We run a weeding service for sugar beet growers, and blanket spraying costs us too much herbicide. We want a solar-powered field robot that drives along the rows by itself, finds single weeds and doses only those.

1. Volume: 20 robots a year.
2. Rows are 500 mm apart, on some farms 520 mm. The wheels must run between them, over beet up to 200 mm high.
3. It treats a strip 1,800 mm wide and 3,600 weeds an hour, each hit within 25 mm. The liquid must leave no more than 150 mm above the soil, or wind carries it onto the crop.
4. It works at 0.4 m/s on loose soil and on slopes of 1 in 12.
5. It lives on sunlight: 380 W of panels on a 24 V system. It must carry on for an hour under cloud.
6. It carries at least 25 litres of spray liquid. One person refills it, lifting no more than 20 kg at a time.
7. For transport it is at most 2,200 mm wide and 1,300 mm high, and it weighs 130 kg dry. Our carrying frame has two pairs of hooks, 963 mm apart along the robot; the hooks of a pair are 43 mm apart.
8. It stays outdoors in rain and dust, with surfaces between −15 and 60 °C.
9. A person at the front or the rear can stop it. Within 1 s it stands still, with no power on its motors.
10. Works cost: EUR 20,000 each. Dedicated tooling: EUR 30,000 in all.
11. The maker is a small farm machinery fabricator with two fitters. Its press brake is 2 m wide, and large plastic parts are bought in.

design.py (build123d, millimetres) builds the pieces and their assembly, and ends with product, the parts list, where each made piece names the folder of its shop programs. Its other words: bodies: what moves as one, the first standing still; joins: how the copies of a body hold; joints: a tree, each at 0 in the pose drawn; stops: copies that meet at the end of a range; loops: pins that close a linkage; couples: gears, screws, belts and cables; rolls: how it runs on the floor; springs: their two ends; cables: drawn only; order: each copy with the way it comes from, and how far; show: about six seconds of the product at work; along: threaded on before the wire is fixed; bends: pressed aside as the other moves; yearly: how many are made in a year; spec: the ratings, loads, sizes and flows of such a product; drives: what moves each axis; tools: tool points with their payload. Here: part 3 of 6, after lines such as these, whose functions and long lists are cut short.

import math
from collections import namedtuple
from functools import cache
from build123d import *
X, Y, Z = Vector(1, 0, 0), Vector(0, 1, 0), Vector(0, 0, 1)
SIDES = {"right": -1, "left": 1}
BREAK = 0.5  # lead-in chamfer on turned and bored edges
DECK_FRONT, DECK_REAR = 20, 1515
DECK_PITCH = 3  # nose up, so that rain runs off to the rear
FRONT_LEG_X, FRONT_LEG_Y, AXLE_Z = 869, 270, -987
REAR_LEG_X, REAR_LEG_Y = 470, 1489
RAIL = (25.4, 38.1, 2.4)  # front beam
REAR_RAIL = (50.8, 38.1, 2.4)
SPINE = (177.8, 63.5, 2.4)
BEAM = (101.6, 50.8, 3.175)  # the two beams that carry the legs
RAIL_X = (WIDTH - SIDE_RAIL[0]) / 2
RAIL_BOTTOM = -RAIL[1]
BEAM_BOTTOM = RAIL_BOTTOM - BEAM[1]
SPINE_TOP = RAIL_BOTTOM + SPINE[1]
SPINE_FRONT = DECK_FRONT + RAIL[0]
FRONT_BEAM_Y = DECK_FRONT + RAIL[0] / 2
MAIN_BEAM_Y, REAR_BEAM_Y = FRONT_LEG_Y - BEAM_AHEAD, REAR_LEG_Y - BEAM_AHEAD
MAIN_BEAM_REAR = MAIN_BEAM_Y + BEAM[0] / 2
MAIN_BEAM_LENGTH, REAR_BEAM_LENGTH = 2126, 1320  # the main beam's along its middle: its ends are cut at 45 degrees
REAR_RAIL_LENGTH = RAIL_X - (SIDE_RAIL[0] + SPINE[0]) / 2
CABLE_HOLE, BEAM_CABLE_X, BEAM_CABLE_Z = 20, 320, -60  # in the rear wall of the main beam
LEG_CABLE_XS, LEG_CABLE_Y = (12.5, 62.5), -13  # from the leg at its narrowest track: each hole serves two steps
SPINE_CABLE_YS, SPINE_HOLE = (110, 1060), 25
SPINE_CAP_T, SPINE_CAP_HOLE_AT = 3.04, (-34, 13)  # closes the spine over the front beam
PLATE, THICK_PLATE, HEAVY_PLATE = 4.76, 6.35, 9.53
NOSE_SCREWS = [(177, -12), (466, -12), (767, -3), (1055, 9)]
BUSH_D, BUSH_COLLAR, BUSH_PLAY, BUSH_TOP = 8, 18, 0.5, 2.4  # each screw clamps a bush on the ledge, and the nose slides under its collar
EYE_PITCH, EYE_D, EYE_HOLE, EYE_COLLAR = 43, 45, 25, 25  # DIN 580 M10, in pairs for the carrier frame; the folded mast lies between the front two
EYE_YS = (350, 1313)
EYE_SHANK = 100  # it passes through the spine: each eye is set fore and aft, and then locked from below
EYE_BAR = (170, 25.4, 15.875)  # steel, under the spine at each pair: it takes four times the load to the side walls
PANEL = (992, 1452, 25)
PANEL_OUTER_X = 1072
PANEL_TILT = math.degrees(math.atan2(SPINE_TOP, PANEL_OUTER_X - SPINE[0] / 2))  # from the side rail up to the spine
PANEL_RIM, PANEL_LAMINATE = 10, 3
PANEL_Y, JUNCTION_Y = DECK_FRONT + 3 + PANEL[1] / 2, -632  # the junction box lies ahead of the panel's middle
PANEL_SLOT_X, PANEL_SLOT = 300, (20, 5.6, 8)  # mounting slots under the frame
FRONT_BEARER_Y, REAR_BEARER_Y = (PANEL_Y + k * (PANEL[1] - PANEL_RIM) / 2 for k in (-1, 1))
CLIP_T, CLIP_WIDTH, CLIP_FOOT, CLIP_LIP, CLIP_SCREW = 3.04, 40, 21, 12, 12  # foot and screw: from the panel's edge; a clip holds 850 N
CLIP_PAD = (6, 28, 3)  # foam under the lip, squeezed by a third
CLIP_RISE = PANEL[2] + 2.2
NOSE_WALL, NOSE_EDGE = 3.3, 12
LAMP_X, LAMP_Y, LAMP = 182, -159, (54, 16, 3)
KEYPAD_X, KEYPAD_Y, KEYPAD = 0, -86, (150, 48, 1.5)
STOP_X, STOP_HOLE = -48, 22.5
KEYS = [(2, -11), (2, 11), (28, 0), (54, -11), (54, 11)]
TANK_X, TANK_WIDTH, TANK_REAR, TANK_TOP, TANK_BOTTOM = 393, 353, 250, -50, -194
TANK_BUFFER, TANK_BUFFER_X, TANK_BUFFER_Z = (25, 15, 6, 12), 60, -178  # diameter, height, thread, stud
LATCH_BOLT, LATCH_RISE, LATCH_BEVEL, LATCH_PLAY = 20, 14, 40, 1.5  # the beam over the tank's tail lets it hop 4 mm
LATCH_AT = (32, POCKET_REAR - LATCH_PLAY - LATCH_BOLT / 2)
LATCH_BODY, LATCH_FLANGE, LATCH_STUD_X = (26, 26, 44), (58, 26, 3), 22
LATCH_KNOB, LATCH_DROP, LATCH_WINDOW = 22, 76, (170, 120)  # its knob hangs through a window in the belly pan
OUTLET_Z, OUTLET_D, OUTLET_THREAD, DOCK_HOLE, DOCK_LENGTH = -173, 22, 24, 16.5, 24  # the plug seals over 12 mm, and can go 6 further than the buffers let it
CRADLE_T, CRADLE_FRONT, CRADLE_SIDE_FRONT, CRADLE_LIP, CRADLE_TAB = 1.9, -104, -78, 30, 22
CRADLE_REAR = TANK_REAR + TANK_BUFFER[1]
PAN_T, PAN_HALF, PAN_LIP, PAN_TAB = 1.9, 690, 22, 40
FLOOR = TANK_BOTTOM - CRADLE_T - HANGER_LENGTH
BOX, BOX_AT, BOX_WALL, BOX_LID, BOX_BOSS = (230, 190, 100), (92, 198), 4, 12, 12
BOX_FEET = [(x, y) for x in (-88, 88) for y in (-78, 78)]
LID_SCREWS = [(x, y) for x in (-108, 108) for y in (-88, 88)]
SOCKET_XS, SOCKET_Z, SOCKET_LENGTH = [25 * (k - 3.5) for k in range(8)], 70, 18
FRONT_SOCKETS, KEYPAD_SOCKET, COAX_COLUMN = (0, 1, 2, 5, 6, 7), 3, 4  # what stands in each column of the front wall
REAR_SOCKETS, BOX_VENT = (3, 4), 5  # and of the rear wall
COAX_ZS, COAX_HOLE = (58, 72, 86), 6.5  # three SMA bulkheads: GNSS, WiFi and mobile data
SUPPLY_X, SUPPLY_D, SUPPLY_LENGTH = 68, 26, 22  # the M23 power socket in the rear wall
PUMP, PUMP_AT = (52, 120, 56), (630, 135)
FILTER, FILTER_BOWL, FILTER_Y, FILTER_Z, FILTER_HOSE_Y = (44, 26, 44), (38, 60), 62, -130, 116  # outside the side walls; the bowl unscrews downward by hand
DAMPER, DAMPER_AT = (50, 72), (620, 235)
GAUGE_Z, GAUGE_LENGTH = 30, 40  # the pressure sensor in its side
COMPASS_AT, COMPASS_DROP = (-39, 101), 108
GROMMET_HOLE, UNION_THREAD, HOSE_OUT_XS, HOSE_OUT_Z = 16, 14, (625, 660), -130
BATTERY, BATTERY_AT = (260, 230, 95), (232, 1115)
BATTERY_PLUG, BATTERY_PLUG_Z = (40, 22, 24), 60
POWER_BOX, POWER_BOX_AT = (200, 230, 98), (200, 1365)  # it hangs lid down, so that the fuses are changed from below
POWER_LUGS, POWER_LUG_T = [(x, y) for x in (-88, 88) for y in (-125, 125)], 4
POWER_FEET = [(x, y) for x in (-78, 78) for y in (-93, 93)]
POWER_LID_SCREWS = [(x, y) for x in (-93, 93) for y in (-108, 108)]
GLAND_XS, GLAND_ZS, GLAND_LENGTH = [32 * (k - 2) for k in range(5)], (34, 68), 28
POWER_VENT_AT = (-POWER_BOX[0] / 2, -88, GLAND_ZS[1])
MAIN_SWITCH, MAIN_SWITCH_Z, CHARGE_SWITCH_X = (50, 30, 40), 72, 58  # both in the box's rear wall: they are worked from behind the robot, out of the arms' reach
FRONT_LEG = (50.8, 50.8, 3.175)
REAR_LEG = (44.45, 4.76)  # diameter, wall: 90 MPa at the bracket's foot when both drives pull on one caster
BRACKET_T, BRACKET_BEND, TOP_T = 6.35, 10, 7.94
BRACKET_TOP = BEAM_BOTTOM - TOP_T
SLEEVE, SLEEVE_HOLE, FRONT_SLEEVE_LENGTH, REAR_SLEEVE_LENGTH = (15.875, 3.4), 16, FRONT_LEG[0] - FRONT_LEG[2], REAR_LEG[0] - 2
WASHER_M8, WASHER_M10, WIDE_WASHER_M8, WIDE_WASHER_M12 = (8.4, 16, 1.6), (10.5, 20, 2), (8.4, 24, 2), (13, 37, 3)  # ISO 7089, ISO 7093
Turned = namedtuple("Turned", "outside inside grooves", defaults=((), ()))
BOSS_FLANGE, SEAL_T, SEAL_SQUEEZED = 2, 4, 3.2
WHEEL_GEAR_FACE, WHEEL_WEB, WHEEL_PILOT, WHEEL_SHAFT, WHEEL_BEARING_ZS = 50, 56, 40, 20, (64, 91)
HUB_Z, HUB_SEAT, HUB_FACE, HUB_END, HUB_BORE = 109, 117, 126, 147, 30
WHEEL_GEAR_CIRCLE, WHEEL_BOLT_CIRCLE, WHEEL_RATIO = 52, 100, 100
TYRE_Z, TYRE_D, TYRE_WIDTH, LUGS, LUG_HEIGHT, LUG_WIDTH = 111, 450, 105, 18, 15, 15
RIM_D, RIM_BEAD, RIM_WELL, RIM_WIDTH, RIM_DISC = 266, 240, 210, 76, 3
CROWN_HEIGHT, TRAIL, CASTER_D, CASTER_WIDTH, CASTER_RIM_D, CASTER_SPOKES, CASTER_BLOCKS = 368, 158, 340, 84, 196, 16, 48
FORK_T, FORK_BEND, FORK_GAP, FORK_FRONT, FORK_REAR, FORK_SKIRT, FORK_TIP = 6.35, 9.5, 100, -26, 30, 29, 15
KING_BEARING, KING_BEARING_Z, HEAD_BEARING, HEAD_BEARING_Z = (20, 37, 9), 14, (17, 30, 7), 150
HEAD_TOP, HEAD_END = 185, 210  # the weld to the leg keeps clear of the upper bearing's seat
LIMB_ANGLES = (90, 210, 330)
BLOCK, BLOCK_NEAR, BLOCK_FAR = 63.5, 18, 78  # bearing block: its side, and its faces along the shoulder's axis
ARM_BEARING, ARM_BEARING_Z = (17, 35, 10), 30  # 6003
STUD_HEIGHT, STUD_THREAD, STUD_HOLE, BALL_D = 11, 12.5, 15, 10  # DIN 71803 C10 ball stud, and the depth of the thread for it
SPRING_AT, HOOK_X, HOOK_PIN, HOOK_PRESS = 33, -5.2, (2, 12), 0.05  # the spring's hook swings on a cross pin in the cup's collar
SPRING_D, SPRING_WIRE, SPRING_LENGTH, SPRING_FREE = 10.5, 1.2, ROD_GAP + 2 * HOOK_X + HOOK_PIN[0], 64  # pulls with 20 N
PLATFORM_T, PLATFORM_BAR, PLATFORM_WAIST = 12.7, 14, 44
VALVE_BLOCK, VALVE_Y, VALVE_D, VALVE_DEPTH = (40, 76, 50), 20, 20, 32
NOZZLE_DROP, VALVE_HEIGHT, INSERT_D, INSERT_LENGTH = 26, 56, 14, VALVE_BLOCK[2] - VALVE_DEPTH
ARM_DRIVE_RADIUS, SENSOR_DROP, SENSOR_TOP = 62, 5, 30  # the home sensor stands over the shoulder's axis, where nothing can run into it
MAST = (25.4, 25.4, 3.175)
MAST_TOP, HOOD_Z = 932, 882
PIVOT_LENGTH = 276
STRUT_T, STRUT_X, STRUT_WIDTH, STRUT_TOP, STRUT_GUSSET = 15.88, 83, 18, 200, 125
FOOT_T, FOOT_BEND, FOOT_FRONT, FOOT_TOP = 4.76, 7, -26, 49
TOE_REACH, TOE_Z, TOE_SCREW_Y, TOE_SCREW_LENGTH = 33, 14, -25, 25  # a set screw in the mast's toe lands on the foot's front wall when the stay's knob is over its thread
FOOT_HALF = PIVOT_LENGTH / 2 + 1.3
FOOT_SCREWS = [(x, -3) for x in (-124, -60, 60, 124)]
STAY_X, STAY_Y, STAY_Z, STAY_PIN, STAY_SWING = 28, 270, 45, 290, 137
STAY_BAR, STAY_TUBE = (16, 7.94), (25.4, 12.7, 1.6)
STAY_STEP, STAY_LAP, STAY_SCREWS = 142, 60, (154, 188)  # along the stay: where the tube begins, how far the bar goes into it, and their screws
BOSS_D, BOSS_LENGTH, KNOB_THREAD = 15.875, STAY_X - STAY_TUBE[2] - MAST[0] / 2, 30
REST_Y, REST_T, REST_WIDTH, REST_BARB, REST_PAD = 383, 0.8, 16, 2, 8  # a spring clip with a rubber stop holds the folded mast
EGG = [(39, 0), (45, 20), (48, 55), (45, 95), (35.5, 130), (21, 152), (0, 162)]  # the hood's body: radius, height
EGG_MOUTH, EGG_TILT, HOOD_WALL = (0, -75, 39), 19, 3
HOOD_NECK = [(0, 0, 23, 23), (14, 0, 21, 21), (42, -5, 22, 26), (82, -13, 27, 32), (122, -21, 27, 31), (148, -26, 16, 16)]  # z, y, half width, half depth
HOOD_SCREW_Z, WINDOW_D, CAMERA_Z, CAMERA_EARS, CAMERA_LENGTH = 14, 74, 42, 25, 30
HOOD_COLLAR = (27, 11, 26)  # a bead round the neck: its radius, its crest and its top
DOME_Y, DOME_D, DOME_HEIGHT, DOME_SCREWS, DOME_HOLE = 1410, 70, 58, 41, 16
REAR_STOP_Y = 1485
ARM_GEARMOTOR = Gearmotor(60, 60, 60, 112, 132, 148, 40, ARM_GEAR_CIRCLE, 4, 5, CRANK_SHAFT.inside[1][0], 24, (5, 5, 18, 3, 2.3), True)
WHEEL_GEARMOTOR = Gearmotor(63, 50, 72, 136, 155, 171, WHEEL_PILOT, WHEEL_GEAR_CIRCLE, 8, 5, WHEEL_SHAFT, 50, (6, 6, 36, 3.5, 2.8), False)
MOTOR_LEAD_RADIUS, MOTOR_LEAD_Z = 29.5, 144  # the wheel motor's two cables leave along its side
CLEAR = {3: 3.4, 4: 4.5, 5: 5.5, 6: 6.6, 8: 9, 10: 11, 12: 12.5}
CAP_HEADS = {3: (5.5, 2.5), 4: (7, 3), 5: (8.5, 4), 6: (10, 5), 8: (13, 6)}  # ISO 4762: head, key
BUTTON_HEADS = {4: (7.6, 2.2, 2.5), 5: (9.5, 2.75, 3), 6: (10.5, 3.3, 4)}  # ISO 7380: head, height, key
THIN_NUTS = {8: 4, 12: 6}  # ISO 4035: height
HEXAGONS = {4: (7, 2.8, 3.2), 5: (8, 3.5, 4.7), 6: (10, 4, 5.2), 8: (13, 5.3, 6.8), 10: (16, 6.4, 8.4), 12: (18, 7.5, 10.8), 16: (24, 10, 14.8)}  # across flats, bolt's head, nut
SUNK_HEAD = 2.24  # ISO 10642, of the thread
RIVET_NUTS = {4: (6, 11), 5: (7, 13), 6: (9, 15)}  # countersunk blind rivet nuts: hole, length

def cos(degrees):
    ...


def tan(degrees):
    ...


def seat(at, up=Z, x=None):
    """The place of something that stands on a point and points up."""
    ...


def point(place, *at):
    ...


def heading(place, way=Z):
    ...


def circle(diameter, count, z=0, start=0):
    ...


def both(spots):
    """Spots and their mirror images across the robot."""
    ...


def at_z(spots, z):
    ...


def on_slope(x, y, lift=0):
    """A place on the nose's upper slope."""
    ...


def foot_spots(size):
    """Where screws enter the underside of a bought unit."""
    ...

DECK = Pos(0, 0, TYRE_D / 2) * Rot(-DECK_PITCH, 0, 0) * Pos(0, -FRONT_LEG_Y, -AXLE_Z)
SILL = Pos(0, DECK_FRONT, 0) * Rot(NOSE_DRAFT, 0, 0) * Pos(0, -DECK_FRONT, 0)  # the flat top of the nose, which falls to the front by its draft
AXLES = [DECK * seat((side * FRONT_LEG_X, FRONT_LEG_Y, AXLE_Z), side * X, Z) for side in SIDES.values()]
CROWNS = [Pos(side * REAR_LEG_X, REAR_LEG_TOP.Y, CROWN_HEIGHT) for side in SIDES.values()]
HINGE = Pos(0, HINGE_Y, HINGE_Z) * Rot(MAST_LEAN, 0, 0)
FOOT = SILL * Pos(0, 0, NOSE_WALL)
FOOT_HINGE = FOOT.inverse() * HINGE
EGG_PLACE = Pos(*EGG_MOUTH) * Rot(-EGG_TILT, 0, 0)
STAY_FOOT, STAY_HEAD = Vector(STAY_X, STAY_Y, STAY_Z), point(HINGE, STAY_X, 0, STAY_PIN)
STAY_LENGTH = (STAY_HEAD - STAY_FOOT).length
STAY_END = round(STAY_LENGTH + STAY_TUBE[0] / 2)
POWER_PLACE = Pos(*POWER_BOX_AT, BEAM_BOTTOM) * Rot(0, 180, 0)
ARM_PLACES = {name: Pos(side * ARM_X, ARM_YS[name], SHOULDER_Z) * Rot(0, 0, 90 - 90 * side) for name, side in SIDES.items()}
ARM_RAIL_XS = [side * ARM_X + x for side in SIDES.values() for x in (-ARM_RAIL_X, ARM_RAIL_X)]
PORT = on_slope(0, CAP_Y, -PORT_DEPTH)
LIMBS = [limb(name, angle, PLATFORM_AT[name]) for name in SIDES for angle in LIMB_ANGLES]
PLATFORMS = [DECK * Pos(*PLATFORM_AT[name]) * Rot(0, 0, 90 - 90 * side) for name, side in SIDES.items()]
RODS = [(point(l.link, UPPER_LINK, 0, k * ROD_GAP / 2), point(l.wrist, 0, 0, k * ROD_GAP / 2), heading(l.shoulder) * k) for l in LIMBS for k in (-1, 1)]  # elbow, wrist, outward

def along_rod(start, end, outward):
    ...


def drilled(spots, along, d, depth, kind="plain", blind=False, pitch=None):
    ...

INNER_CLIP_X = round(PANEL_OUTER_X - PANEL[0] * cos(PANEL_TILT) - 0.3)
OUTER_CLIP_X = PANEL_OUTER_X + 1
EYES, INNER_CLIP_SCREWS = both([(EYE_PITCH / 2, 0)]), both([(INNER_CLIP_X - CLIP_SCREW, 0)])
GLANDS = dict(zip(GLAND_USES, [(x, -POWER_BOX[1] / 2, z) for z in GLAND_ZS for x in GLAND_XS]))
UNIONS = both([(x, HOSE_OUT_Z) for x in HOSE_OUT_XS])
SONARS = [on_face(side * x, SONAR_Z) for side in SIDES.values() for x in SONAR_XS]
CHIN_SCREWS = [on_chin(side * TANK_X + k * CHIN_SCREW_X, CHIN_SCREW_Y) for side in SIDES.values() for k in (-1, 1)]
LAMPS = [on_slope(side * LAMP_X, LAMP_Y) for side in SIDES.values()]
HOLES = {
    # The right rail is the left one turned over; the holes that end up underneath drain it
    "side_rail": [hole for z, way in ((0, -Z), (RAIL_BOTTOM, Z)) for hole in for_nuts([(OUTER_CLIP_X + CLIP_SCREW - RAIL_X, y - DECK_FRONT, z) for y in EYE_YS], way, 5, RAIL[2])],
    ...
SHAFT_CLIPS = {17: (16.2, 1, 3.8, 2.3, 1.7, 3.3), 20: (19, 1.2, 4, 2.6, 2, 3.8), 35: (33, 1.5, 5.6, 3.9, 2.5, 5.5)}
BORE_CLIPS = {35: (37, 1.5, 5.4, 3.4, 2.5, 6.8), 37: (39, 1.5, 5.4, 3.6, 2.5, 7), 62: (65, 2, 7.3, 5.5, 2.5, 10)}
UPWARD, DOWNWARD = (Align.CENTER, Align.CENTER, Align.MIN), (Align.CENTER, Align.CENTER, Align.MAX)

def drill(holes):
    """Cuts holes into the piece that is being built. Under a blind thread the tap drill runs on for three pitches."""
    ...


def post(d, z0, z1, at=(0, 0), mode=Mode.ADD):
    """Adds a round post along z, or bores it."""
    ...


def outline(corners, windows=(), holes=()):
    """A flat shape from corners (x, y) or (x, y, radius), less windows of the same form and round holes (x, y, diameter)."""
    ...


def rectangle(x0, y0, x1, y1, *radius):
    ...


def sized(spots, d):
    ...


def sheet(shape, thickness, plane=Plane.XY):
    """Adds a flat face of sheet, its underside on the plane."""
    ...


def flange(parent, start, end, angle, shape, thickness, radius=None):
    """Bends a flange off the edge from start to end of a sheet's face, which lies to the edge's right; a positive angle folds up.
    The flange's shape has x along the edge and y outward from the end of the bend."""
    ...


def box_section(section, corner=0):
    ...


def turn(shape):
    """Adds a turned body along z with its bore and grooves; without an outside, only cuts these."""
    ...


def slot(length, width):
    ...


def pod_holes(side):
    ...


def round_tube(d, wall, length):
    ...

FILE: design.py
def make_mast_toe():
    with BuildPart() as toe:
        sheet(outline([(-MAST[0] / 2, -MAST[0] / 2), (-MAST[0] / 2, -TOE_REACH, 8), (MAST[0] / 2, -TOE_REACH, 8), (MAST[0] / 2, -MAST[0] / 2)]), STRUT_T)
        drill(HOLES["mast_toe"])
    return toe.part


def make_mast_foot():
    t, r = FOOT_T, FOOT_BEND
    half, front, rise = FOOT_HALF - r, FOOT_FRONT + t + r, FOOT_TOP - t - r
    depth = DECK_FRONT - 1 - front - 2
    with BuildPart() as foot:
        floor = sheet(outline(rectangle(-half, front, half, DECK_FRONT - 1), holes=sized(FOOT_SCREWS, CLEAR[6])), t)
        for k in (-1, 1):
            ear = outline([(0, 0), (depth, 0), (depth, rise + 2, 8), (0, rise + 2, 8)])
            flange(floor, *[(k * half, front + 2), (k * half, DECK_FRONT - 1)][::-k], 90, ear, t, r)
        middle = half - 2
        flange(floor, (middle, front), (-middle, front), 90, outline([(0, 0), (2 * middle, 0), (2 * middle, rise, 4), (0, rise, 4)]), t, r)
        drill(HOLES["mast_foot"])
    return foot.part


def make_mast_boss():
    with BuildPart() as boss:
        post(BOSS_D, 0, BOSS_LENGTH)
        drill(HOLES["mast_boss"])
    return boss.part


def make_stay():
    half, end = STAY_BAR[0] / 2, STAY_STEP + STAY_LAP
    with BuildPart() as stay:
        sheet(outline([(-half - 1, -half, half - 1), (end, -half, 3), (end, half, 3), (-half - 1, half, half - 1)]), STAY_BAR[1])
        drill(HOLES["stay"])
    return stay.part


def make_stay_tube():
    with BuildPart() as tube:
        extrude(Plane.YZ.offset(STAY_STEP) * box_section(STAY_TUBE), STAY_END - STAY_STEP)
        drill(HOLES["stay_tube"])
    return tube.part


def egg(wall):
    with BuildSketch(Plane.XZ) as shape:
        with BuildLine():
            curve = Spline(*[(max(r - wall, 0), h - wall * (h / EGG[-1][1]) ** 4) for r, h in EGG], tangents=((0.35, 1), (-1, 0)), tangent_scalars=(1, 1))
            Polyline(curve @ 1, (0, 0), curve @ 0)
        make_face()
    return EGG_PLACE * shape.sketch


def make_camera_hood():
    """The origin lies on the mast's axis at the foot of the neck. The camera looks out of the mouth, down and ahead."""
    axis, top = Axis(EGG_PLACE.position, heading(EGG_PLACE)), EGG[-1][1]
    with BuildPart() as bosses:  # for the camera, each with a rib to the wall
        with Locations(EGG_PLACE):
            for k in (-1, 1):
                post(10, CAMERA_Z, top, (k * CAMERA_EARS, 0))
                with Locations((1.5 * k * CAMERA_EARS, 0, CAMERA_Z + 2)):
                    Box(CAMERA_EARS, HOOD_WALL, top, align=UPWARD)
        revolve(egg(HOOD_WALL / 2), axis, mode=Mode.INTERSECT)
    with BuildPart() as hood:
        for z, y, half_width, half_depth in HOOD_NECK:
            with BuildSketch(Plane.XY.offset(z)):
                with Locations((0, y)):
                    Ellipse(half_width, half_depth)
        loft()
        radius, crest, end = HOOD_COLLAR
        spun([(0, 1), (MAST[0] * 0.75, 1), (radius + 1.5, crest, 6), (MAST[0] * 0.7, end), (0, end)])
        revolve(egg(0), axis)
        revolve(egg(HOOD_WALL), axis, mode=Mode.SUBTRACT)
        add(bosses.part)
        with Locations(EGG_PLACE):
            post(WINDOW_D + 0.2, -1, 3, mode=Mode.SUBTRACT)
            for k in (-1, 1):
                post(2.4, CAMERA_Z, CAMERA_Z + 10, (k * CAMERA_EARS, 0), Mode.SUBTRACT)
        Box(MAST[0] + 0.4, MAST[0] + 0.4, MAST_TOP - HOOD_Z, align=UPWARD, mode=Mode.SUBTRACT)
        post(14, 0, 126, (0, -3), Mode.SUBTRACT)  # the cable's way up into the hood
        with Locations(seat((0, MAST[0] / 2 + 2, HOOD_SCREW_Z), Y)):
            post(14, 0, 9)
            post(CLEAR[5], -3, 9, mode=Mode.SUBTRACT)
            post(11, 9, radius, mode=Mode.SUBTRACT)
    return hood.part


# Standard parts
def hexagon(across, z0, z1, mode=Mode.ADD):
    extrude(Plane.XY.offset(z0) * outline([spot[:2] for spot in circle(across / cos(30), 6)]), z1 - z0, mode=mode)


def spun(points, mode=Mode.ADD):
    """Adds a body of revolution about z from its (radius, z) corners."""
    revolve(Plane.XZ * outline(points), Axis.Z, mode=mode)


def shank(d, length):
    """The corners of a screw's shank, from the tip up to the head."""
    return [(0, -length), (0.38 * d, -length), (d / 2, 0.12 * d - length), (d / 2, 0)]


def make_cap_screw(d, length):
    head, key = CAP_HEADS[d]
    with BuildPart() as screw:
        spun([*shank(d, length), (head / 2, 0), (head / 2, 0.9 * d), (head / 2 - 0.1 * d, d), (0, d)])
        hexagon(key, d / 2, d, Mode.SUBTRACT)
    return screw.part


def make_button_screw(d, length):
    head, height, key = BUTTON_HEADS[d]
    with BuildPart() as screw:
        with BuildSketch(Plane.XZ):
            with BuildLine():
                side = Polyline((0.2 * head, height), (0, height), *shank(d, length), (head / 2, 0), (head / 2, 0.15 * height))
                RadiusArc(side @ 1, side @ 0, -0.6 * head)
            make_face()
        revolve(axis=Axis.Z)
        hexagon(key, 0.3 * height, height, Mode.SUBTRACT)
    return screw.part


def make_sunk_screw(d, length):
    head = SUNK_HEAD * d
    with BuildPart() as screw:
        spun([*shank(d, length)[:-1], (d / 2, (d - head) / 2), (head / 2, 0), (0, 0)])
        hexagon(BUTTON_HEADS[d][2], -0.4 * d, 0, Mode.SUBTRACT)
    return screw.part


def make_hex_bolt(d, length):
    across, height, _ = HEXAGONS[d]
    with BuildPart() as bolt:
        spun([*shank(d, length), (0, 0)])
        hexagon(across, 0, height)
    return bolt.part


def make_tapping_screw(d, length):
    head, height = 1.9 * d, 0.83 * d
    with BuildPart() as screw:
        spun([(0, -length), (0.1 * d, -length), (d / 2, 0.8 * d - length), (d / 2, 0), (head / 2, 0), (head / 2, 0.55 * height), (0.33 * head, height), (0, height)])
        with Locations((0, 0, height), Pos(0, 0, height) * Rot(0, 0, 90)):
            Box(d, d / 5, height, mode=Mode.SUBTRACT)
    return screw.part


def make_shoulder_screw(length=10):
    """ISO 7379, 8 mm shoulder on an M6 thread."""
    with BuildPart() as screw:
        spun([*shank(6, 11)[:-1], (3, -2.6), (2.3, -2.6), (2.3, 0), (4, 0), (4, length), (6.5, length), (6.5, length + 5.5), (0, length + 5.5)])
        hexagon(4, length + 2.2, length + 5.5, Mode.SUBTRACT)
    return screw.part


def make_set_screw(d, length):
    with BuildPart() as screw:
        spun([*shank(d, length), (0, 0)])
        hexagon(d / 2, -d / 2, 0, Mode.SUBTRACT)
    return screw.part


def make_nut(d, across, height):
    with BuildPart() as nut:
        hexagon(across, 0, height)
        post(d, 0, height, mode=Mode.SUBTRACT)
    return nut.part


def make_thin_nut(d):
    return make_nut(d, HEXAGONS[d][0], THIN_NUTS[d])


def make_lock_nut(d):
    across, _, height = HEXAGONS[d]
    with BuildPart() as nut:
        hexagon(across, 0, height)
        top = height + (1.8 if d == 4 else 0.3 * d)
        spun([(0, height), (0.47 * across, height), (0.4 * across, top), (0, top)])
        post(d, 0, 2 * d, mode=Mode.SUBTRACT)
    return nut.part


def make_ring(bore, d, height):
    with BuildPart() as ring:
        round_tube(d, (d - bore) / 2, height)
    return ring.part


def make_pin(d, length):
    with BuildPart() as pin:
        turn(Turned((0, (d, length))))
    return pin.part


def make_inner_ring(bore, d, width):
    return make_ring(bore, bore + 0.32 * (d - bore), width)


def make_outer_ring(bore, d, width):
    race = (bore + 0.32 * (d - bore)) / 2 + 0.03
    with BuildPart() as ring:
        spun([(race, 0), (d / 2 - 0.3, 0), (d / 2, 0.3), (d / 2, width - 0.3), (d / 2 - 0.3, width), (race, width)])
    return ring.part


def make_shaft_circlip(shaft):
    groove, thickness, lug, width, hole, gap = SHAFT_CLIPS[shaft]
    r, x = groove / 2, gap / 2 + hole
    with BuildPart() as clip:
        with BuildSketch() as flat:
            with Locations((0, 0.2 * width)):
                Circle(r + 0.8 * width)
            with Locations((-x, -0.6 * r), (x, -0.6 * r)):
                Rectangle(2 * hole, r + lug, align=(Align.CENTER, Align.MAX))
            Circle(r + lug, mode=Mode.INTERSECT)
            Circle(r, mode=Mode.SUBTRACT)
            Rectangle(gap, r + 2 * lug, align=(Align.CENTER, Align.MAX), mode=Mode.SUBTRACT)
            fillet(flat.vertices(), 0.15 * width)
            with Locations(*both([(x, -math.sqrt((r + lug - hole) ** 2 - x**2))])):
                Circle(hole / 2, mode=Mode.SUBTRACT)
        extrude(amount=thickness)
    return clip.part


def make_bore_circlip(bore):
    groove, thickness, lug, width, hole, gap = BORE_CLIPS[bore]
    r, x = groove / 2, gap / 2 + hole
    angle = math.degrees(math.asin(x / (r - lug + hole)))
    with BuildPart() as clip:
        with BuildSketch() as flat:
            Circle(r + width)
            with Locations((0, -0.2 * width)):
                Circle(r - 0.8 * width, mode=Mode.SUBTRACT)
            with Locations(Rot(0, 0, angle) * Pos(-gap / 4, -r)):
                Rectangle(2 * hole + gap / 2, 2 * lug)
            mirror(about=Plane.YZ)
            Circle(r, mode=Mode.INTERSECT)
            Rectangle(gap, groove, align=(Align.CENTER, Align.MAX), mode=Mode.SUBTRACT)
            fillet(flat.vertices(), 0.2 * width)
            with Locations(*both([(x, -x / tan(angle))])):
                Circle(hole / 2, mode=Mode.SUBTRACT)
        extrude(amount=thickness)
    return clip.part


def make_shaft_seal(shaft, bore, width):
    r, h = shaft / 2, (bore - shaft) / 2
    with BuildPart() as seal:
        spun([(r + a * h, b * width) for a, b in [(0.3, 0), (0.93, 0), (1, 0.1), (1, 1), (0.72, 1), (0.72, 0.28), (0.45, 0.28), (0.4, 0.95), (0.25, 0.95), (0, 0.72), (0.25, 0.28)]])
    return seal.part


def make_key(key):
    width, height, length, *_ = key
    with BuildPart() as part:
        sheet(slot(length, width), height)
        chamfer(part.edges().group_by(Axis.Z)[0] + part.edges().group_by(Axis.Z)[-1], 0.2 if width < 6 else 0.3)
    return part.part


def make_ball_stud():
    """DIN 71803 form C, M6."""
    with BuildPart() as stud:
        spun([*shank(6, STUD_THREAD), (3, 2.2), (2.2, 4), (2.2, STUD_HEIGHT - 3), (0, STUD_HEIGHT - 3)])
        hexagon(8, 0, 2.2)
        with Locations((0, 0, STUD_HEIGHT)):
            Sphere(BALL_D / 2)
    return stud.part


def make_flanged_bush():
    with BuildPart() as bush:
        spun([(4.02, -4.5), (5, -4.5), (5, 0), (7.5, 0), (7.5, 1), (4.02, 1)])
    return bush.part


def make_clinch_stud(length):
    with BuildPart() as stud:
        post(5, 0, length)
    return stud.part


def make_gland():
    with BuildPart() as gland:
        spun([(0, -8), (10, -8), (10, 0), (9.6, 0), (9.6, 6), (12, 6), (12, GLAND_LENGTH - 6), (9, GLAND_LENGTH), (0, GLAND_LENGTH)])
        hexagon(24, 0, 4)
        post(13.2, -8, GLAND_LENGTH, mode=Mode.SUBTRACT)
    return gland.part


def make_panel_socket():
    with BuildPart() as socket:
        spun([(0, -8), (8, -8), (8, 0), (7.5, 0), (7.5, SOCKET_LENGTH), (0, SOCKET_LENGTH)])
        hexagon(19, 0, 3.5)
        post(11, -8, SOCKET_LENGTH, mode=Mode.SUBTRACT)
    return socket.part


def make_supply_socket():
    with BuildPart() as socket:
        spun([(0, -8), (10, -8), (10, 0), (11.5, 0), (11.5, SUPPLY_LENGTH), (0, SUPPLY_LENGTH)])
        hexagon(SUPPLY_D, 0, 5)
        post(16, -8, SUPPLY_LENGTH, mode=Mode.SUBTRACT)
    return socket.part


def make_coax_socket():
    """An SMA bulkhead jack: its sealed flange lies inside the wall, and its nut outside."""
    with BuildPart() as socket:
        post(6.35, -6, BOX_WALL + 10)
        hexagon(9.5, -2, 0)
        post(5.2, -6, BOX_WALL + 10, mode=Mode.SUBTRACT)
    return socket.part


def make_hose_union():
    with BuildPart() as union:
        spun([*shank(UNION_THREAD, 18), (5.5, 0), (5.5, 12), (0, 12)])
        hexagon(17, 0, 7)
        post(6.1, -18, 12, mode=Mode.SUBTRACT)
    return union.part


def make_grommet(hole, bore, panel):
    r, inner = hole / 2, bore / 2
    with BuildPart() as grommet:
        spun([(inner, 2), (r + 2, 2), (r + 2, 0), (r, 0), (r, -panel), (r + 1.2, -panel), (r, -panel - 2), (inner, -panel - 2)])
    return grommet.part


def make_rivet_nut(d):
    hole, length = RIVET_NUTS[d]
    r, neck = hole / 2, 0.58 * d
    with BuildPart() as nut:
        spun([(neck, 0), (r + 1, 0), (r, -1), (r, BREAK - length), (r - BREAK, -length), (d / 2, -length), (d / 2, -length / 2), (neck, -length / 2)])
    return nut.part


def make_tube_plug(section):
    width, height, wall = section
    with BuildPart() as plug:
        Box(width, height, 3, align=UPWARD)
        chamfer(plug.faces().sort_by(Axis.Z)[-1].edges(), 1.5)
        extrude(box_section((width - 2 * wall + 0.06, height - 2 * wall + 0.06, 1.6)), -10)
    return plug.part


def make_eye_bolt():
    """DIN 580 M10 with a long shank; its ring lies along the robot."""
    with BuildPart() as eye:
        spun([*shank(10, EYE_SHANK), (EYE_COLLAR / 2, 0), (EYE_COLLAR / 2, 4), (6.5, 8), (0, 8)])
        with Locations((0, 0, EYE_D / 2 + 0.2)):
            Torus((EYE_D + EYE_HOLE) / 4, (EYE_D - EYE_HOLE) / 4, rotation=(0, -90, 0))
    return eye.part


def make_thumb_screw():
    """DIN 653 M6."""
    with BuildPart() as screw:
        spun([*shank(6, KNOB_THREAD), (12, 0, 0.5), (12, 5, 0.5), (0, 5)])
    return screw.part


def make_mast_clip():
    side, top = MAST[0] / 2, REST_T + REST_PAD + MAST[1]
    inside = [(side - 2, REST_T), (side, 3), (side, top), (side - REST_BARB, top + 1.5), (side + 1.5, top + 8)]
    half = [(side - 2 + REST_T / 2, 0), *[(x + REST_T, z) for x, z in inside[1:]], *inside[::-1]]
    with BuildPart() as clip:
        extrude(Plane.XZ * outline(half + [(-x, z) for x, z in reversed(half)]), REST_WIDTH / 2, both=True)
        post(CLEAR[4], 0, REST_T, mode=Mode.SUBTRACT)
    return clip.part


def make_buffer(d, height, thread, stud):
    with BuildPart() as buffer:
        spun([*shank(thread, stud), (d / 2, 0), (d / 2, height, 2), (0, height)])
    return buffer.part


def make_tank_latch():
    """The housing hangs by its flange from z = 0."""
    with BuildPart() as latch:
        Box(*LATCH_BODY, align=DOWNWARD)
        x, y, t = LATCH_FLANGE
        sheet(outline(rectangle(-x / 2, -y / 2, x / 2, y / 2, 5), holes=sized(both([(LATCH_STUD_X, 0)]), CLEAR[5])), t, Plane.XY.offset(-t))
        Box(LATCH_BOLT + 0.2, LATCH_BOLT + 0.2, LATCH_BODY[2] - 4, align=DOWNWARD, mode=Mode.SUBTRACT)
        post(8.2, -LATCH_BODY[2], 0, mode=Mode.SUBTRACT)
    return latch.part


def make_latch_bolt():
    """Its bevel faces the tank as that comes in; pulling the knob lets the tank out."""
    half, top = LATCH_BOLT / 2, CRADLE_T + LATCH_RISE
    with BuildPart() as bolt:
        extrude(Plane.YZ * outline([(-half, -18), (half, -18), (half, top), (half - 2, top), (-half, top - (LATCH_BOLT - 2) * tan(LATCH_BEVEL))]), half, both=True)
        spun([(0, -18), (4, -18), (4, 12 - LATCH_DROP), (LATCH_KNOB / 2, 8 - LATCH_DROP, 2), (LATCH_KNOB / 2, -LATCH_DROP, 3), (0, -LATCH_DROP)])
    return bolt.part


# Gearmotors: the flange lies at z = 0, the output points to -z
def gear_holes(g):
    return drilled(circle(g.circle, g.screws), Z, g.thread, 12, "tap", True)


def make_gearhead(g):
    with BuildPart() as head:
        spun([(0, -3), (g.pilot / 2 - BREAK, -3), (g.pilot / 2 - 0.02, BREAK - 3), (g.pilot / 2 - 0.02, 0), (g.gear_d / 2, 0), (g.gear_d / 2, g.gear - 12), (0, g.gear - 12)])
        post(g.d, g.gear - 12, g.gear)
        post(g.shaft_d + 3.06, -3, 18, mode=Mode.SUBTRACT)
        post(42, 18, g.gear, mode=Mode.SUBTRACT)
        drill(gear_holes(g))
    return head.part


def make_gear_output(g):
    """The planet carrier with its shaft and key."""
    with BuildPart() as output:
        turn(Turned((-g.shaft, (g.shaft_d - 0.02, -3), (g.shaft_d + 3, 18.1), (40, g.gear - 0.5)), (g.gear - 14, (9, g.gear - 0.5))))
        width, height, length, depth, _ = g.key
        sheet(slot(length, width), height, Plane((g.shaft_d / 2 - depth, 0, 1 + length / 2 - g.shaft), x_dir=Z, z_dir=X))
    return output.part


def make_stator(g):
    with BuildPart() as stator:
        post(g.d, g.gear, g.motor)
        if g.square:
            extrude(Plane.XY.offset(g.gear) * outline(rectangle(-g.d / 2, -g.d / 2, g.d / 2, g.d / 2, 8)), g.motor - g.gear)
        post(8.06, g.gear, g.motor, mode=Mode.SUBTRACT)
        post(27, g.gear + 7, g.motor - 7, mode=Mode.SUBTRACT)
    return stator.part


def make_rotor(g):
    """Sun gear, magnets, brake disc and encoder magnet on one shaft."""
    with BuildPart() as rotor:
        turn(Turned((g.gear - 13, (8, g.gear + 7.1), (26, g.motor - 7.1), (8, g.motor + 2), (36, g.motor + 5), (8, g.brake + 6))))
    return rotor.part


def make_brake(g):
    with BuildPart() as brake:
        turn(Turned((g.motor, (g.d - 2, g.brake)), (g.motor, (38, g.motor + 5.3), (10, g.brake))))
        if not g.square:
            with Locations((MOTOR_LEAD_RADIUS + 3.5, 0, MOTOR_LEAD_Z)):
                Box(12, 16, g.brake - MOTOR_LEAD_Z, align=(Align.MAX, Align.CENTER, Align.MIN))
    return brake.part


def make_encoder(g):
    with BuildPart() as encoder:
        post(44, g.brake, g.end)
        fillet(encoder.edges().sort_by(Axis.Z)[-1], 3)
        post(38, g.brake, g.brake + 7, mode=Mode.SUBTRACT)
    return encoder.part


# Wheels
def across(half):
    """A wheel's section from its one half, which runs toward the middle."""
    return half + [(r, -z, *radius) for r, z, *radius in reversed(half)]


def make_drive_tyre():
    bead, lip, top, half, inside = RIM_BEAD / 2, RIM_D / 2, TYRE_D / 2, TYRE_WIDTH / 2, RIM_WIDTH / 2
    crown = top - LUG_HEIGHT
    with BuildPart() as lug:
        spun(across([(crown - 30, half - 4), (top - 12, half - 2), (top - 3, 28), (top, 8)]))
        extrude(Plane.YZ * outline([(22, -7), (22 + LUG_WIDTH, -3), (LUG_WIDTH - 24, half), (-28, half)]), TYRE_D, dir=X, mode=Mode.INTERSECT)
    pair = (lug.part, lug.part.mirror(Plane.XY))
    with BuildPart() as tyre:
        spun(across([(bead, inside), (lip + 1, inside), (lip + 26, half + 1, 40), (crown, half - 7, 34)]))
        add([pair[k % 2].rotate(Axis.Z, 180 * k / LUGS + DECK_PITCH).mirror(Plane.XY) for k in range(2 * LUGS)])
        spun(across([(bead - 1, inside - 8), (lip + 2, inside - 7), (lip + 30, half - 8), (crown - 20, half - 15), (crown - 8, 18)]), Mode.SUBTRACT)
    return tyre.part


def make_drive_rim():
    bead, lip, well, inside, disc, t = RIM_BEAD / 2, RIM_D / 2, RIM_WELL / 2, RIM_WIDTH / 2, HUB_FACE - TYRE_Z, RIM_DISC
    step = (bead + well) / 2
    with BuildPart() as rib:  # pressed between each two bolts
        sheet(Pos(48, 0) * slot(34, 14), 5, Plane.XY.offset(disc + t))
        fillet(rib.edges().group_by(Axis.Z)[-1], 4)
    with BuildPart() as rim:
        spun(across([(lip, inside + 8), (lip - 2, inside), (bead, inside), (bead, 27), (step, 25), (step, 18), (well, 14)])
             + across([(lip - t, inside + 9), (lip - 4, inside + t), (bead - t, inside + t), (bead - t, 29), (step - t, 27), (step - t, 20), (well - t, 16)])[::-1])
        spun([(25.1, disc), (66, disc), (84, disc - 12), (well - 1, disc - 12), (well - 1, disc - 12 + t), (85, disc - 12 + t), (67, disc + t), (25.1, disc + t)])
        with Locations(seat((bead - 11, 0, 18), (-1, 0, 1.2))):
            post(9, 0, 24)  # valve
        drill(drilled(circle(WHEEL_BOLT_CIRCLE, 4, disc + t, 45), -Z, CLEAR[10], t))
        with PolarLocations(92, 4, 45):
            Box(7, 30, 30, mode=Mode.SUBTRACT)
        add([Rot(0, 0, 90 * k) * rib.part for k in range(4)])
    return rim.part


def make_caster_tyre():
    bead, crown, half = CASTER_RIM_D / 2 - 8, CASTER_D / 2, CASTER_WIDTH / 2
    with BuildPart() as tyre:
        spun(across([(bead, 28), (bead + 9, 28), (crown - 45, half + 1, 30), (crown - 10, half - 4, 12), (crown - 2, 22), (crown - 6, 21), (crown - 6, 18), (crown - 1, 17), (crown, 8), (crown - 5, 7), (crown - 5, 4), (crown, 3)]))
        with PolarLocations(crown, CASTER_BLOCKS, 180 / CASTER_BLOCKS):
            Box(8, 3, CASTER_WIDTH, mode=Mode.SUBTRACT)
    return tyre.part


def make_caster_rim():
    bead = CASTER_RIM_D / 2 - 8
    with BuildPart() as rim:
        spun(across([(bead + 8, 32), (bead + 8, 28), (bead, 28)]) + [(bead - 8, -32), (bead - 12, 0), (bead - 8, 32)])
        spun(rectangle(10.03, -35, 22, 35))
        spun(rectangle(52, -12, 56, 12))
        spoke = Plane.XZ.offset(-2.5) * outline([(20, -32), (bead - 6, -18), (bead - 6, 18), (20, 32)])
        extrude(Sketch([Rot(0, 0, 360 * k / CASTER_SPOKES) * spoke.face() for k in range(CASTER_SPOKES)]), 5)
    return rim.part


def make_caster_sleeve():
    """The inner rings of the wheel's two bearings, with their spacers."""
    with BuildPart() as sleeve:
        turn(Turned((-FORK_GAP / 2, (26, -35.1), (20, 35.1), (26, FORK_GAP / 2)), (-FORK_GAP / 2, (12.1, FORK_GAP / 2))))
    return sleeve.part


# Electric and spray units
def make_solar_panel():
    with BuildPart() as panel:
        Box(*PANEL, align=UPWARD)
        chamfer(panel.faces().sort_by(Axis.Z)[-1].edges(), 1)
        Box(PANEL[0] - 2 * PANEL_RIM, PANEL[1] - 2 * PANEL_RIM, PANEL[2] - PANEL_LAMINATE - 1, align=UPWARD, mode=Mode.SUBTRACT)
        with Locations((0, 0, PANEL[2])):
            Box(PANEL[0] - 2 * PANEL_RIM, PANEL[1] - 2 * PANEL_RIM, 1, align=DOWNWARD, mode=Mode.SUBTRACT)
        with GridLocations(2 * PANEL_SLOT_X, PANEL[1] - PANEL_RIM, 2, 2):
            Box(*PANEL_SLOT, align=UPWARD, mode=Mode.SUBTRACT)
        with Locations((0, JUNCTION_Y, PANEL[2] - PANEL_LAMINATE)):
            Box(100, 70, 18, align=DOWNWARD)
    return panel.part


def foot_holes(size):
    return drilled(at_z(foot_spots(size), 0), Z, 5, 8, "tap", True)


def case(size, height=None):
    """Adds a unit's case, with its M5 threads in the underside."""
    sheet(outline(rectangle(-size[0] / 2, -size[1] / 2, size[0] / 2, size[1] / 2, 4)), height or size[2])
    drill(foot_holes(size))


def make_unit(size):
    with BuildPart() as unit:
        case(size)
    return unit.part


def make_finned_unit(size):
    with BuildPart() as unit:
        case(size)
        with Locations((0, 0, size[2])), GridLocations(6, 0, size[0] // 6 - 4, 1):
            Box(3, size[1], 8, mode=Mode.SUBTRACT)
    return unit.part


def make_battery():
    with BuildPart() as battery:
        case(BATTERY)
        with Locations((0, -BATTERY[1] / 2, BATTERY_PLUG_Z)):
            Box(*BATTERY_PLUG, align=(Align.CENTER, Align.MAX, Align.CENTER))
    return battery.part


def make_pump():
    with BuildPart() as pump:
        case(PUMP, 14)
        with Locations((0, 0, PUMP[2] - 22)):
            Cylinder(22, PUMP[1], rotation=(90, 0, 0))
        with Locations((0, 20 - PUMP[1] / 2, 14)):
            Box(PUMP[0] - 4, 40, PUMP[2] - 13, align=UPWARD)
    return pump.part


def make_filter():
    d, length = FILTER_BOWL
    with BuildPart() as strainer:
        case(FILTER)
        with Locations(seat((0, -FILTER[1] / 2, FILTER[2] / 2), -Y)):
            post(d, 0, length)
        fillet(strainer.edges().sort_by(Axis.Y)[0], 8)
    return strainer.part


GAUGE_PORT = drilled([(3 - DAMPER[0] / 2, 0, GAUGE_Z)], X, 10, 10, "tap", True, 1)


def make_damper():
    d, height = DAMPER
    with BuildPart() as vessel:
        spun([(0, 0), (d / 2, 0), (d / 2, 16), (d / 2 - 3, 16), (d / 2 - 3, height, 8), (0, height)])
        with Locations(seat(GAUGE_PORT[0].at, X)):
            post(18, 0, 6)
        drill(foot_holes(DAMPER) + GAUGE_PORT)
    return vessel.part


def make_pressure_sensor():
    with BuildPart() as sensor:
        spun([*shank(10, 8), (8, 0), (8, GAUGE_LENGTH, 2), (0, GAUGE_LENGTH)])
        hexagon(17, 0, 7)
    return sensor.part


def box_entries(xs, row, d):
    return drilled([(x, row * BOX[1] / 2, SOCKET_Z) for x in xs], -row * Y, d, BOX_WALL, "tap", pitch=1.5)


BOX_ENTRIES = {"Panel socket": box_entries([SOCKET_XS[k] for k in FRONT_SOCKETS], -1, 16) + box_entries([SOCKET_XS[k] for k in REAR_SOCKETS], 1, 16),
               "Keypad socket": box_entries([SOCKET_XS[KEYPAD_SOCKET]], -1, 16), "Box vent": box_entries([SOCKET_XS[BOX_VENT]], 1, 16), "Supply socket": box_entries([SUPPLY_X], 1, 20)}
COAX_HOLES = drilled([(SOCKET_XS[COAX_COLUMN], -BOX[1] / 2, z) for z in COAX_ZS], Y, COAX_HOLE, BOX_WALL)
BOX_HOLES = (drilled(at_z(BOX_FEET, 0), Z, 5, 7.5, "tap") + drilled(at_z(BOX_FEET, BOX_WALL + BOX_BOSS), -Z, 4, 7.5, "tap") + drilled(at_z(LID_SCREWS, BOX[2]), -Z, 4, 12, "tap")
             + sum(BOX_ENTRIES.values(), []))
POWER_BOX_HOLES = (drilled(at_z(POWER_FEET, BOX_WALL + BOX_BOSS), -Z, 4, 7.5, "tap") + drilled(at_z(POWER_LID_SCREWS, POWER_BOX[2]), -Z, 4, 12, "tap")
                   + drilled(GLANDS.values(), Y, 20, BOX_WALL, "tap", pitch=1.5) + drilled([POWER_VENT_AT], X, 20, BOX_WALL, "tap", pitch=1.5))


def box_outline(size, inset=0):
    return outline(rectangle(inset - size[0] / 2, inset - size[1] / 2, size[0] / 2 - inset, size[1] / 2 - inset, 7 - inset))


def enclosure(size, feet, lid_screws):
    """Adds an open box with bosses for its chassis and its lid."""
    sheet(box_outline(size), size[2])
    extrude(Plane.XY.offset(BOX_WALL) * box_outline(size, BOX_WALL), size[2], mode=Mode.SUBTRACT)
    for spots, d, height in ((feet, 12, BOX_WALL + BOX_BOSS), (lid_screws, 11, size[2])):
        for spot in spots:
            post(d, 0, height, spot)


def make_control_box():
    with BuildPart() as box:
        enclosure(BOX, BOX_FEET, LID_SCREWS)
        drill(BOX_HOLES + COAX_HOLES)
    return box.part


def make_power_box():
    with BuildPart() as box:
        enclosure(POWER_BOX, POWER_FEET, POWER_LID_SCREWS)
        x, y = POWER_BOX[0] / 2, POWER_LUGS[-1][1] + 8
        sheet(outline(rectangle(-x, -y, x, y, 7), holes=sized(POWER_LUGS, CLEAR[5])), POWER_LUG_T)
        drill(POWER_BOX_HOLES + drilled([(x, POWER_BOX[1] / 2, MAIN_SWITCH_Z) for x in (0, CHARGE_SWITCH_X)], -Y, CLEAR[12], BOX_WALL))
    return box.part


def make_box_lid(size, screws):
    with BuildPart() as lid:
        sheet(box_outline(size), BOX_LID)
        extrude(box_outline(size, BOX_WALL), BOX_LID - 3, mode=Mode.SUBTRACT)
        for spot in screws:
            post(11, 0, BOX_LID, spot)
            post(CLEAR[4], 0, BOX_LID, spot, Mode.SUBTRACT)
    return lid.part


def make_main_switch():
    with BuildPart() as switch:
        Box(*MAIN_SWITCH, align=DOWNWARD)
        post(12, 0, 11)
    return switch.part


def make_switch_boot():
    """A nut with a rubber cap, through which the switch's lever is worked."""
    with BuildPart() as boot:
        hexagon(17, 0, 5)
        spun([(0, 5), (7.5, 5), (7.5, 10), (4.5, 22, 3), (0, 22)])
        post(12, 0, 8, mode=Mode.SUBTRACT)
    return boot.part


def make_vent(d, length, across):
    with BuildPart() as vent:
        spun([*shank(d, length), (0, 0)])
        hexagon(across, 0, 6)
        post(3, -length, 6, mode=Mode.SUBTRACT)
    return vent.part


def make_clip_pad():
    with BuildPart() as pad:
        Box(*CLIP_PAD, align=DOWNWARD)
    return pad.part


def make_stop_body():
    with BuildPart() as body:
        spun([(0, -47), (10, -47), (10, -15), (11, -15), (11, 0), (14.75, 0), (14.75, 11, 1.2), (9, 11), (9, 8), (11, 8), (11, 4), (0, 4)])
    return body.part


def make_stop_head():
    with BuildPart() as head:
        spun([(0, 4), (11, 4), (11, 8), (9, 8), (9, 20), (20, 20, 1.5), (20, 39, 9.5), (0, 39)])
    return head.part


def make_keypad():
    with BuildPart() as pad:
        sheet(slot(*KEYPAD[:2]), KEYPAD[2])
        post(STOP_HOLE, 0, KEYPAD[2], (STOP_X - KEYPAD_X, 0), Mode.SUBTRACT)
        for key in KEYS:
            post(14, KEYPAD[2], KEYPAD[2] + 1.5, key)
    return pad.part


def make_lamp():
    with BuildPart() as lamp:
        sheet(slot(*LAMP[:2]), LAMP[2])
    return lamp.part


def make_sonar():
    with BuildPart() as sonar:
        spun([(0, -40), (9, -40), (9, 0), (14, 0), (14, 2), (11, 4), (8, 4), (8, 2), (0, 2)])
    return sonar.part


def make_home_sensor():
    with BuildPart() as sensor:
        post(8, -SENSOR_DROP, SENSOR_TOP)
    return sensor.part


def make_compass():
    with BuildPart() as compass:
        spun([(0, -14), (6, -14), (6, 0), (11, 0), (11, 5), (6, 5), (6, COMPASS_DROP - 24), (14, COMPASS_DROP - 20), (14, COMPASS_DROP, 4), (0, COMPASS_DROP)])
    return compass.part


def make_antenna():
    with BuildPart() as dome:
        spun([(0, 0), (DOME_D / 2, 0), (DOME_D / 2 - 1, 0.4 * DOME_HEIGHT, 30), (DOME_D / 6, DOME_HEIGHT, 14), (0, DOME_HEIGHT)])
        sheet(outline(rectangle(-DOME_SCREWS - 6, -8, DOME_SCREWS + 6, 8, 6), holes=[(k * DOME_SCREWS, 0, CLEAR[4]) for k in (-1, 1)]), 3)
    return dome.part


def make_camera():
    with BuildPart() as camera:
        sheet(outline(rectangle(-CAMERA_EARS - 5, -10, CAMERA_EARS + 5, 10, 4), holes=[(k * CAMERA_EARS, 0, 3.2) for k in (-1, 1)]), 2, Plane.XY.offset(-2))
        Box(29, 29, CAMERA_LENGTH, align=UPWARD)
        spun([(0, -2), (13, -2), (13, -20), (15, -22), (15, -30), (12, -30), (0, -27)])
    return camera.part


def make_window():
    with BuildPart() as window:
        post(WINDOW_D, 0, 2)
    return window.part

def make_valve():
    """It seats on z = 0; the hose enters on top."""
    with BuildPart() as valve:
        spun([(1, -8), (5, -8), (5, 0), (VALVE_D / 2, 0), (VALVE_D / 2, VALVE_HEIGHT - 14, 1), (6, VALVE_HEIGHT - 14), (6, VALVE_HEIGHT), (1, VALVE_HEIGHT)])
    return valve.part


def make_nozzle():
    with BuildPart() as nozzle:
        spun([(0, -8), (5, -8), (5, 0), (5, NOZZLE_DROP - 4), (2, NOZZLE_DROP), (0, NOZZLE_DROP)])
        hexagon(13, 0, PLATFORM_T + 5)
        post(1.2, -8, NOZZLE_DROP, mode=Mode.SUBTRACT)
    return nozzle.part


def make_tank_plug():
    with BuildPart() as plug:
        spun([*shank(12, OUTLET_THREAD - 2), (4.5, 0), (4.5, 22), (3.5, 24), (0, 24)])
        hexagon(16, 0, 4)
        post(4, -OUTLET_THREAD, 24, mode=Mode.SUBTRACT)
    return plug.part


def make_tank_socket():
    """Its collar lies on the inside of the cradle's back; the hose leaves at the side."""
    with BuildPart() as socket:
        spun([(6.5, -3), (10, -3), (10, 0), (8, 0), (8, DOCK_LENGTH), (0, DOCK_LENGTH), (0, 18), (4.75, 18), (4.75, -1)])
    return socket.part


# Where every copy lies
FLIP, HALF_TURN, UPRIGHT = Rot(180, 0, 0), Rot(0, 0, 180), Rot(90, 0, 0)


def each(frames, *places):
    """Each place in each frame."""
    return [frame * place for frame in frames for place in places]


def on_deck(*places):
    return each([DECK], *places)


def spots(points, up=Z):
    return [seat(at, up) for at in points]


def lifted(frames, z, turn=Location()):
    return each(frames, Pos(0, 0, z) * turn)


def heads(holes, lift=0):
    """Where the heads of screws bear that go into these holes."""
    return [seat(hole.at - hole.along * lift, -hole.along) for hole in holes]


def sided(place, y, z, turn=HALF_TURN):
    """A place on the left, and the same turned half round on the right."""
    return on_deck(Pos(0, y, z) * turn * place, Pos(0, y, z) * place)


def in_brackets(tops, z, thickness=0):
    """A flat piece whose middle lies at that height in a right and a left bracket; on the right it is turned over."""
    return [top * Pos(0, 0, z) * Rot(0, 180 * (k % 2 == 0), 0) * Pos(0, 0, -thickness / 2) for k, top in enumerate(tops)]


def cheek_place(b, side):
    """On the rear edge of a bracket, from its foot up."""
    foot = Pos(side * b.half, b.half / cos(b.rake) + b.height * tan(b.rake), -b.height)
    return foot * Rot(b.rake, 0, 0) * seat((0, BRACKET_T / 2, 0), -side * Y, Z)


def spring_place(first, second):
    """From the cross pin of one cup to that of the cup that faces it."""
    start, end = (point(cup, HOOK_X, 0, SPRING_AT) for cup in (first, second))
    way = (end - start).normalized()
    return seat((start + end - way * SPRING_LENGTH) / 2, way)


LEG_TOPS = on_deck(*spots([(side * x, y, BRACKET_TOP) for x, y in ((FRONT_LEG_X, FRONT_LEG_Y), (REAR_LEG_X, REAR_LEG_Y)) for side in SIDES.values()]))
FRONT_LEGS = on_deck(*spots(both([(FRONT_LEG_X, FRONT_LEG_Y, AXLE_Z)])))
REAR_LEGS = lifted(CROWNS, HEAD_TOP)
TANKS = on_deck(*spots(both([(TANK_X, 0, 0)])))
TANK_BUFFERS = each(TANKS, *spots(both([(TANK_BUFFER_X, CRADLE_REAR, TANK_BUFFER_Z)]), -Y))
LATCHES = each(TANKS, Pos(*LATCH_AT, TANK_BOTTOM - CRADLE_T))
EYE_PLACES = on_deck(*[Pos(x, y, SPINE_TOP) for y in EYE_YS for x, _ in EYES])
BOX_PLACE = Pos(*BOX_AT, FLOOR)
COAX_PLACES = each(on_deck(BOX_PLACE), *heads(COAX_HOLES))
CHASSIS_PLACE = DECK * BOX_PLACE * Pos(0, 0, BOX_WALL + BOX_BOSS)
POWER_CHASSIS_PLACE = DECK * POWER_PLACE * Pos(0, 0, BOX_WALL + BOX_BOSS)
SWITCHES = each(on_deck(POWER_PLACE), *[seat((x, POWER_BOX[1] / 2 - BOX_WALL, MAIN_SWITCH_Z), Y, X) for x in (0, CHARGE_SWITCH_X)])
DAMPERS = sided(Pos(DAMPER_AT[0], 0, 0), DAMPER_AT[1], FLOOR)
UNION_PLACES = on_deck(*spots([(x, MAIN_BEAM_REAR + PAN_T, z) for x, z in UNIONS], Y))
SPINE_CAP = DECK * Pos(0, SPINE_FRONT, 0) * UPRIGHT
STOPS = on_deck(on_slope(STOP_X, KEYPAD_Y, KEYPAD[2]), Pos(0, REAR_STOP_Y, SPINE_TOP))
CLIPS = [place for edge, z in ((Pos(OUTER_CLIP_X, 0, 0), 0), (Pos(INNER_CLIP_X, 0, 0) * HALF_TURN, SPINE_TOP)) for y in EYE_YS for place in sided(edge, y, z)]
PANELS = [Pos(side * PANEL_OUTER_X, PANEL_Y, 0) * Rot(0, side * PANEL_TILT, 0) * Pos(-side * PANEL[0] / 2, 0, 0) for side in SIDES.values()]
BASES = lifted(on_deck(*ARM_PLACES.values()), BLOCK / 2)
SHOULDERS, LINKS, WRISTS = ([getattr(one, frame) for one in LIMBS] for frame in ("shoulder", "link", "wrist"))
BASE_LIMBS = each(BASES, *[Rot(0, 0, angle) for angle in LIMB_ANGLES])
CUPS = [(along_rod(elbow, wrist, outward), along_rod(wrist, elbow, outward)) for elbow, wrist, outward in RODS]
VALVE_BLOCKS = lifted(PLATFORMS, PLATFORM_T / 2)
MAST_PLACE = DECK * HINGE
HOOD = MAST_PLACE * Pos(0, 0, HOOD_Z)
TOE_SCREW_TIP = point(FOOT_HINGE.inverse(), 0, FOOT_FRONT, FOOT_TOP).Z
STAY = DECK * seat(STAY_FOOT, X, STAY_HEAD - STAY_FOOT)
STAY_LUG_FACE = STAY_X + STAY_BAR[1] + WASHER_M8[2]
KNOB = STAY * Pos(STAY_LENGTH, 0, STAY_TUBE[1] - STAY_TUBE[2])
PIVOT_ENDS = [MAST_PLACE * seat((k * PIVOT_LENGTH / 2, 0, 0), k * X) for k in (-1, 1)]
GEARMOTORS = {"Wheel": (WHEEL_GEARMOTOR, lifted(AXLES, WHEEL_GEAR_FACE, FLIP), lifted(AXLES, WHEEL_GEAR_FACE, FLIP)), "Arm": (ARM_GEARMOTOR, lifted(SHOULDERS, BLOCK_FAR), lifted(LINKS, BLOCK_FAR))}
BEARINGS = {"Wheel": each(AXLES, *spots([(0, 0, z) for z in WHEEL_BEARING_ZS])),
            "Kingpin": lifted(CROWNS, KING_BEARING_Z), "Head": lifted(CROWNS, HEAD_BEARING_Z),
            "Arm": each(SHOULDERS, *spots([(0, 0, ARM_BEARING_Z + k * ARM_BEARING[2]) for k in (0, 1)]))}
BOLT_AXES = {end: each(legs, *spots([(0, 0, hole.at.Z) for hole in HOLES[f"{end.lower()}_leg"] if hole.d == SLEEVE_HOLE], -Y)) for end, legs in (("Front", FRONT_LEGS), ("Rear", REAR_LEGS))}
SLEEVES = {"Front": lifted(BOLT_AXES["Front"], FRONT_LEG[2] - FRONT_LEG[0] / 2), "Rear": lifted(BOLT_AXES["Rear"], -REAR_LEG[0] / 2)}
LEG_WASHERS = {end: lifted(BOLT_AXES[end], -width / 2 - BRACKET_T, FLIP) for end, width in (("Front", FRONT_LEG[0]), ("Rear", REAR_LEG[0]))}

PLACES = {
    # Deck
    "Side rail": sided(Pos(RAIL_X, 0, RAIL[1] / 2), DECK_FRONT, RAIL_BOTTOM / 2, Rot(0, 180, 0)),
    "Front beam": on_deck(Pos(0, FRONT_BEAM_Y, 0)),
    "Rear rail": on_deck(*spots(both([((SPINE[0] + REAR_RAIL_LENGTH) / 2, DECK_REAR - REAR_RAIL[0] / 2, 0)]))),
    "Spine": on_deck(Pos(0, SPINE_FRONT, SPINE_TOP)),
    "Main beam": on_deck(Pos(0, MAIN_BEAM_Y, RAIL_BOTTOM)),
    "Rear beam": on_deck(Pos(0, REAR_BEAM_Y, RAIL_BOTTOM)),
    "Arm rail": on_deck(*spots([(x, MAIN_BEAM_REAR, RAIL_BOTTOM) for x in ARM_RAIL_XS])),
    "Nose ledge": each(on_deck(SILL * Pos(0, 0, -THICK_PLATE / 2)), Rot(0, 180, 0), Location()),
    "Front bearer": sided(UPRIGHT, FRONT_BEARER_Y, 0),
    "Rear bearer": sided(UPRIGHT, REAR_BEARER_Y, 0),
    "Spine cap": [SPINE_CAP],
    "Cap grommet": [SPINE_CAP * Pos(*SPINE_CAP_HOLE_AT, SPINE_CAP_T)],
    "Eye bar": on_deck(*[Pos(0, y, RAIL_BOTTOM) for y in EYE_YS]),
    "Eye bolt": EYE_PLACES,
    "Eye sleeve": lifted(EYE_PLACES, -SPINE[1]),
    "Eye washer": lifted(EYE_PLACES, -SPINE[1] - EYE_BAR[2], FLIP),
    "Eye nut": lifted(EYE_PLACES, -SPINE[1] - EYE_BAR[2] - WASHER_M10[2], FLIP),
    "Stay lug": on_deck(seat((STAY_LUG_FACE, STAY_Y, SPINE_TOP), X, Y)),
    "Rail plug": on_deck(*[seat(at, Y, X) for at in both([(RAIL_X, DECK_REAR, RAIL_BOTTOM / 2)])]),
    "Spine plug": on_deck(seat((0, DECK_REAR, SPINE_TOP - SPINE[1] / 2), Y, X)),
    "Beam plug": on_deck(*[seat((side * REAR_BEAM_LENGTH / 2, REAR_BEAM_Y, RAIL_BOTTOM - BEAM[1] / 2), side * X, Y) for side in SIDES.values()]),
    "Beam grommet": on_deck(*spots(both([(BEAM_CABLE_X, MAIN_BEAM_REAR, BEAM_CABLE_Z)]), Y), *spots(both([(FRONT_LEG_X + LEG_CABLE_XS[0], FRONT_LEG_Y + LEG_CABLE_Y, BEAM_BOTTOM)]), -Z)),
    "Spine grommet": on_deck(*spots([(0, y, RAIL_BOTTOM) for y in SPINE_CABLE_YS], -Z)),
    "Solar panel": on_deck(*PANELS),
    "Panel clip": CLIPS,
    "Clip pad": each(CLIPS, Pos(-(CLIP_LIP + CLIP_T) / 2, 0, CLIP_RISE)),
    "Clip screw": each(CLIPS, Pos(CLIP_SCREW, 0, CLIP_T)),
    "Antenna": on_deck(Pos(0, DOME_Y, SPINE_TOP)),
    "Antenna screw": on_deck(*spots(both([(DOME_SCREWS, DOME_Y, SPINE_TOP + 3)]))),
    # Nose, pods and tanks
    "Nose": [DECK],
    "Nose bush": each(on_deck(FOOT), *spots(at_z(both(NOSE_SCREWS), 0))),
    "Nose screw": each(on_deck(FOOT), *spots(at_z(both(NOSE_SCREWS), BUSH_TOP))),
    "Chin screw": on_deck(*CHIN_SCREWS),
    "Keypad": on_deck(on_slope(KEYPAD_X, KEYPAD_Y)),
    "Stop button": STOPS,
    "Stop button head": STOPS,
    "Stop button nut": [STOPS[0] * Pos(0, 0, -KEYPAD[2] - NOSE_WALL) * FLIP, STOPS[1] * Pos(0, 0, -SPINE[2]) * FLIP],
    "Lamp": on_deck(*LAMPS),
    "Sonar": on_deck(*SONARS),
    "Sonar nut": lifted(on_deck(*SONARS), -NOSE_WALL, FLIP),
    "Right pod": [DECK],
    "Left pod": [DECK],
    "Pod screw": on_deck(*heads(pod_holes(-1) + pod_holes(1))),
    "Tank": TANKS,
    "Filler neck": each(TANKS, PORT),
    "Filler seal": each(TANKS, PORT * Pos(0, 0, BOSS_FLANGE)),
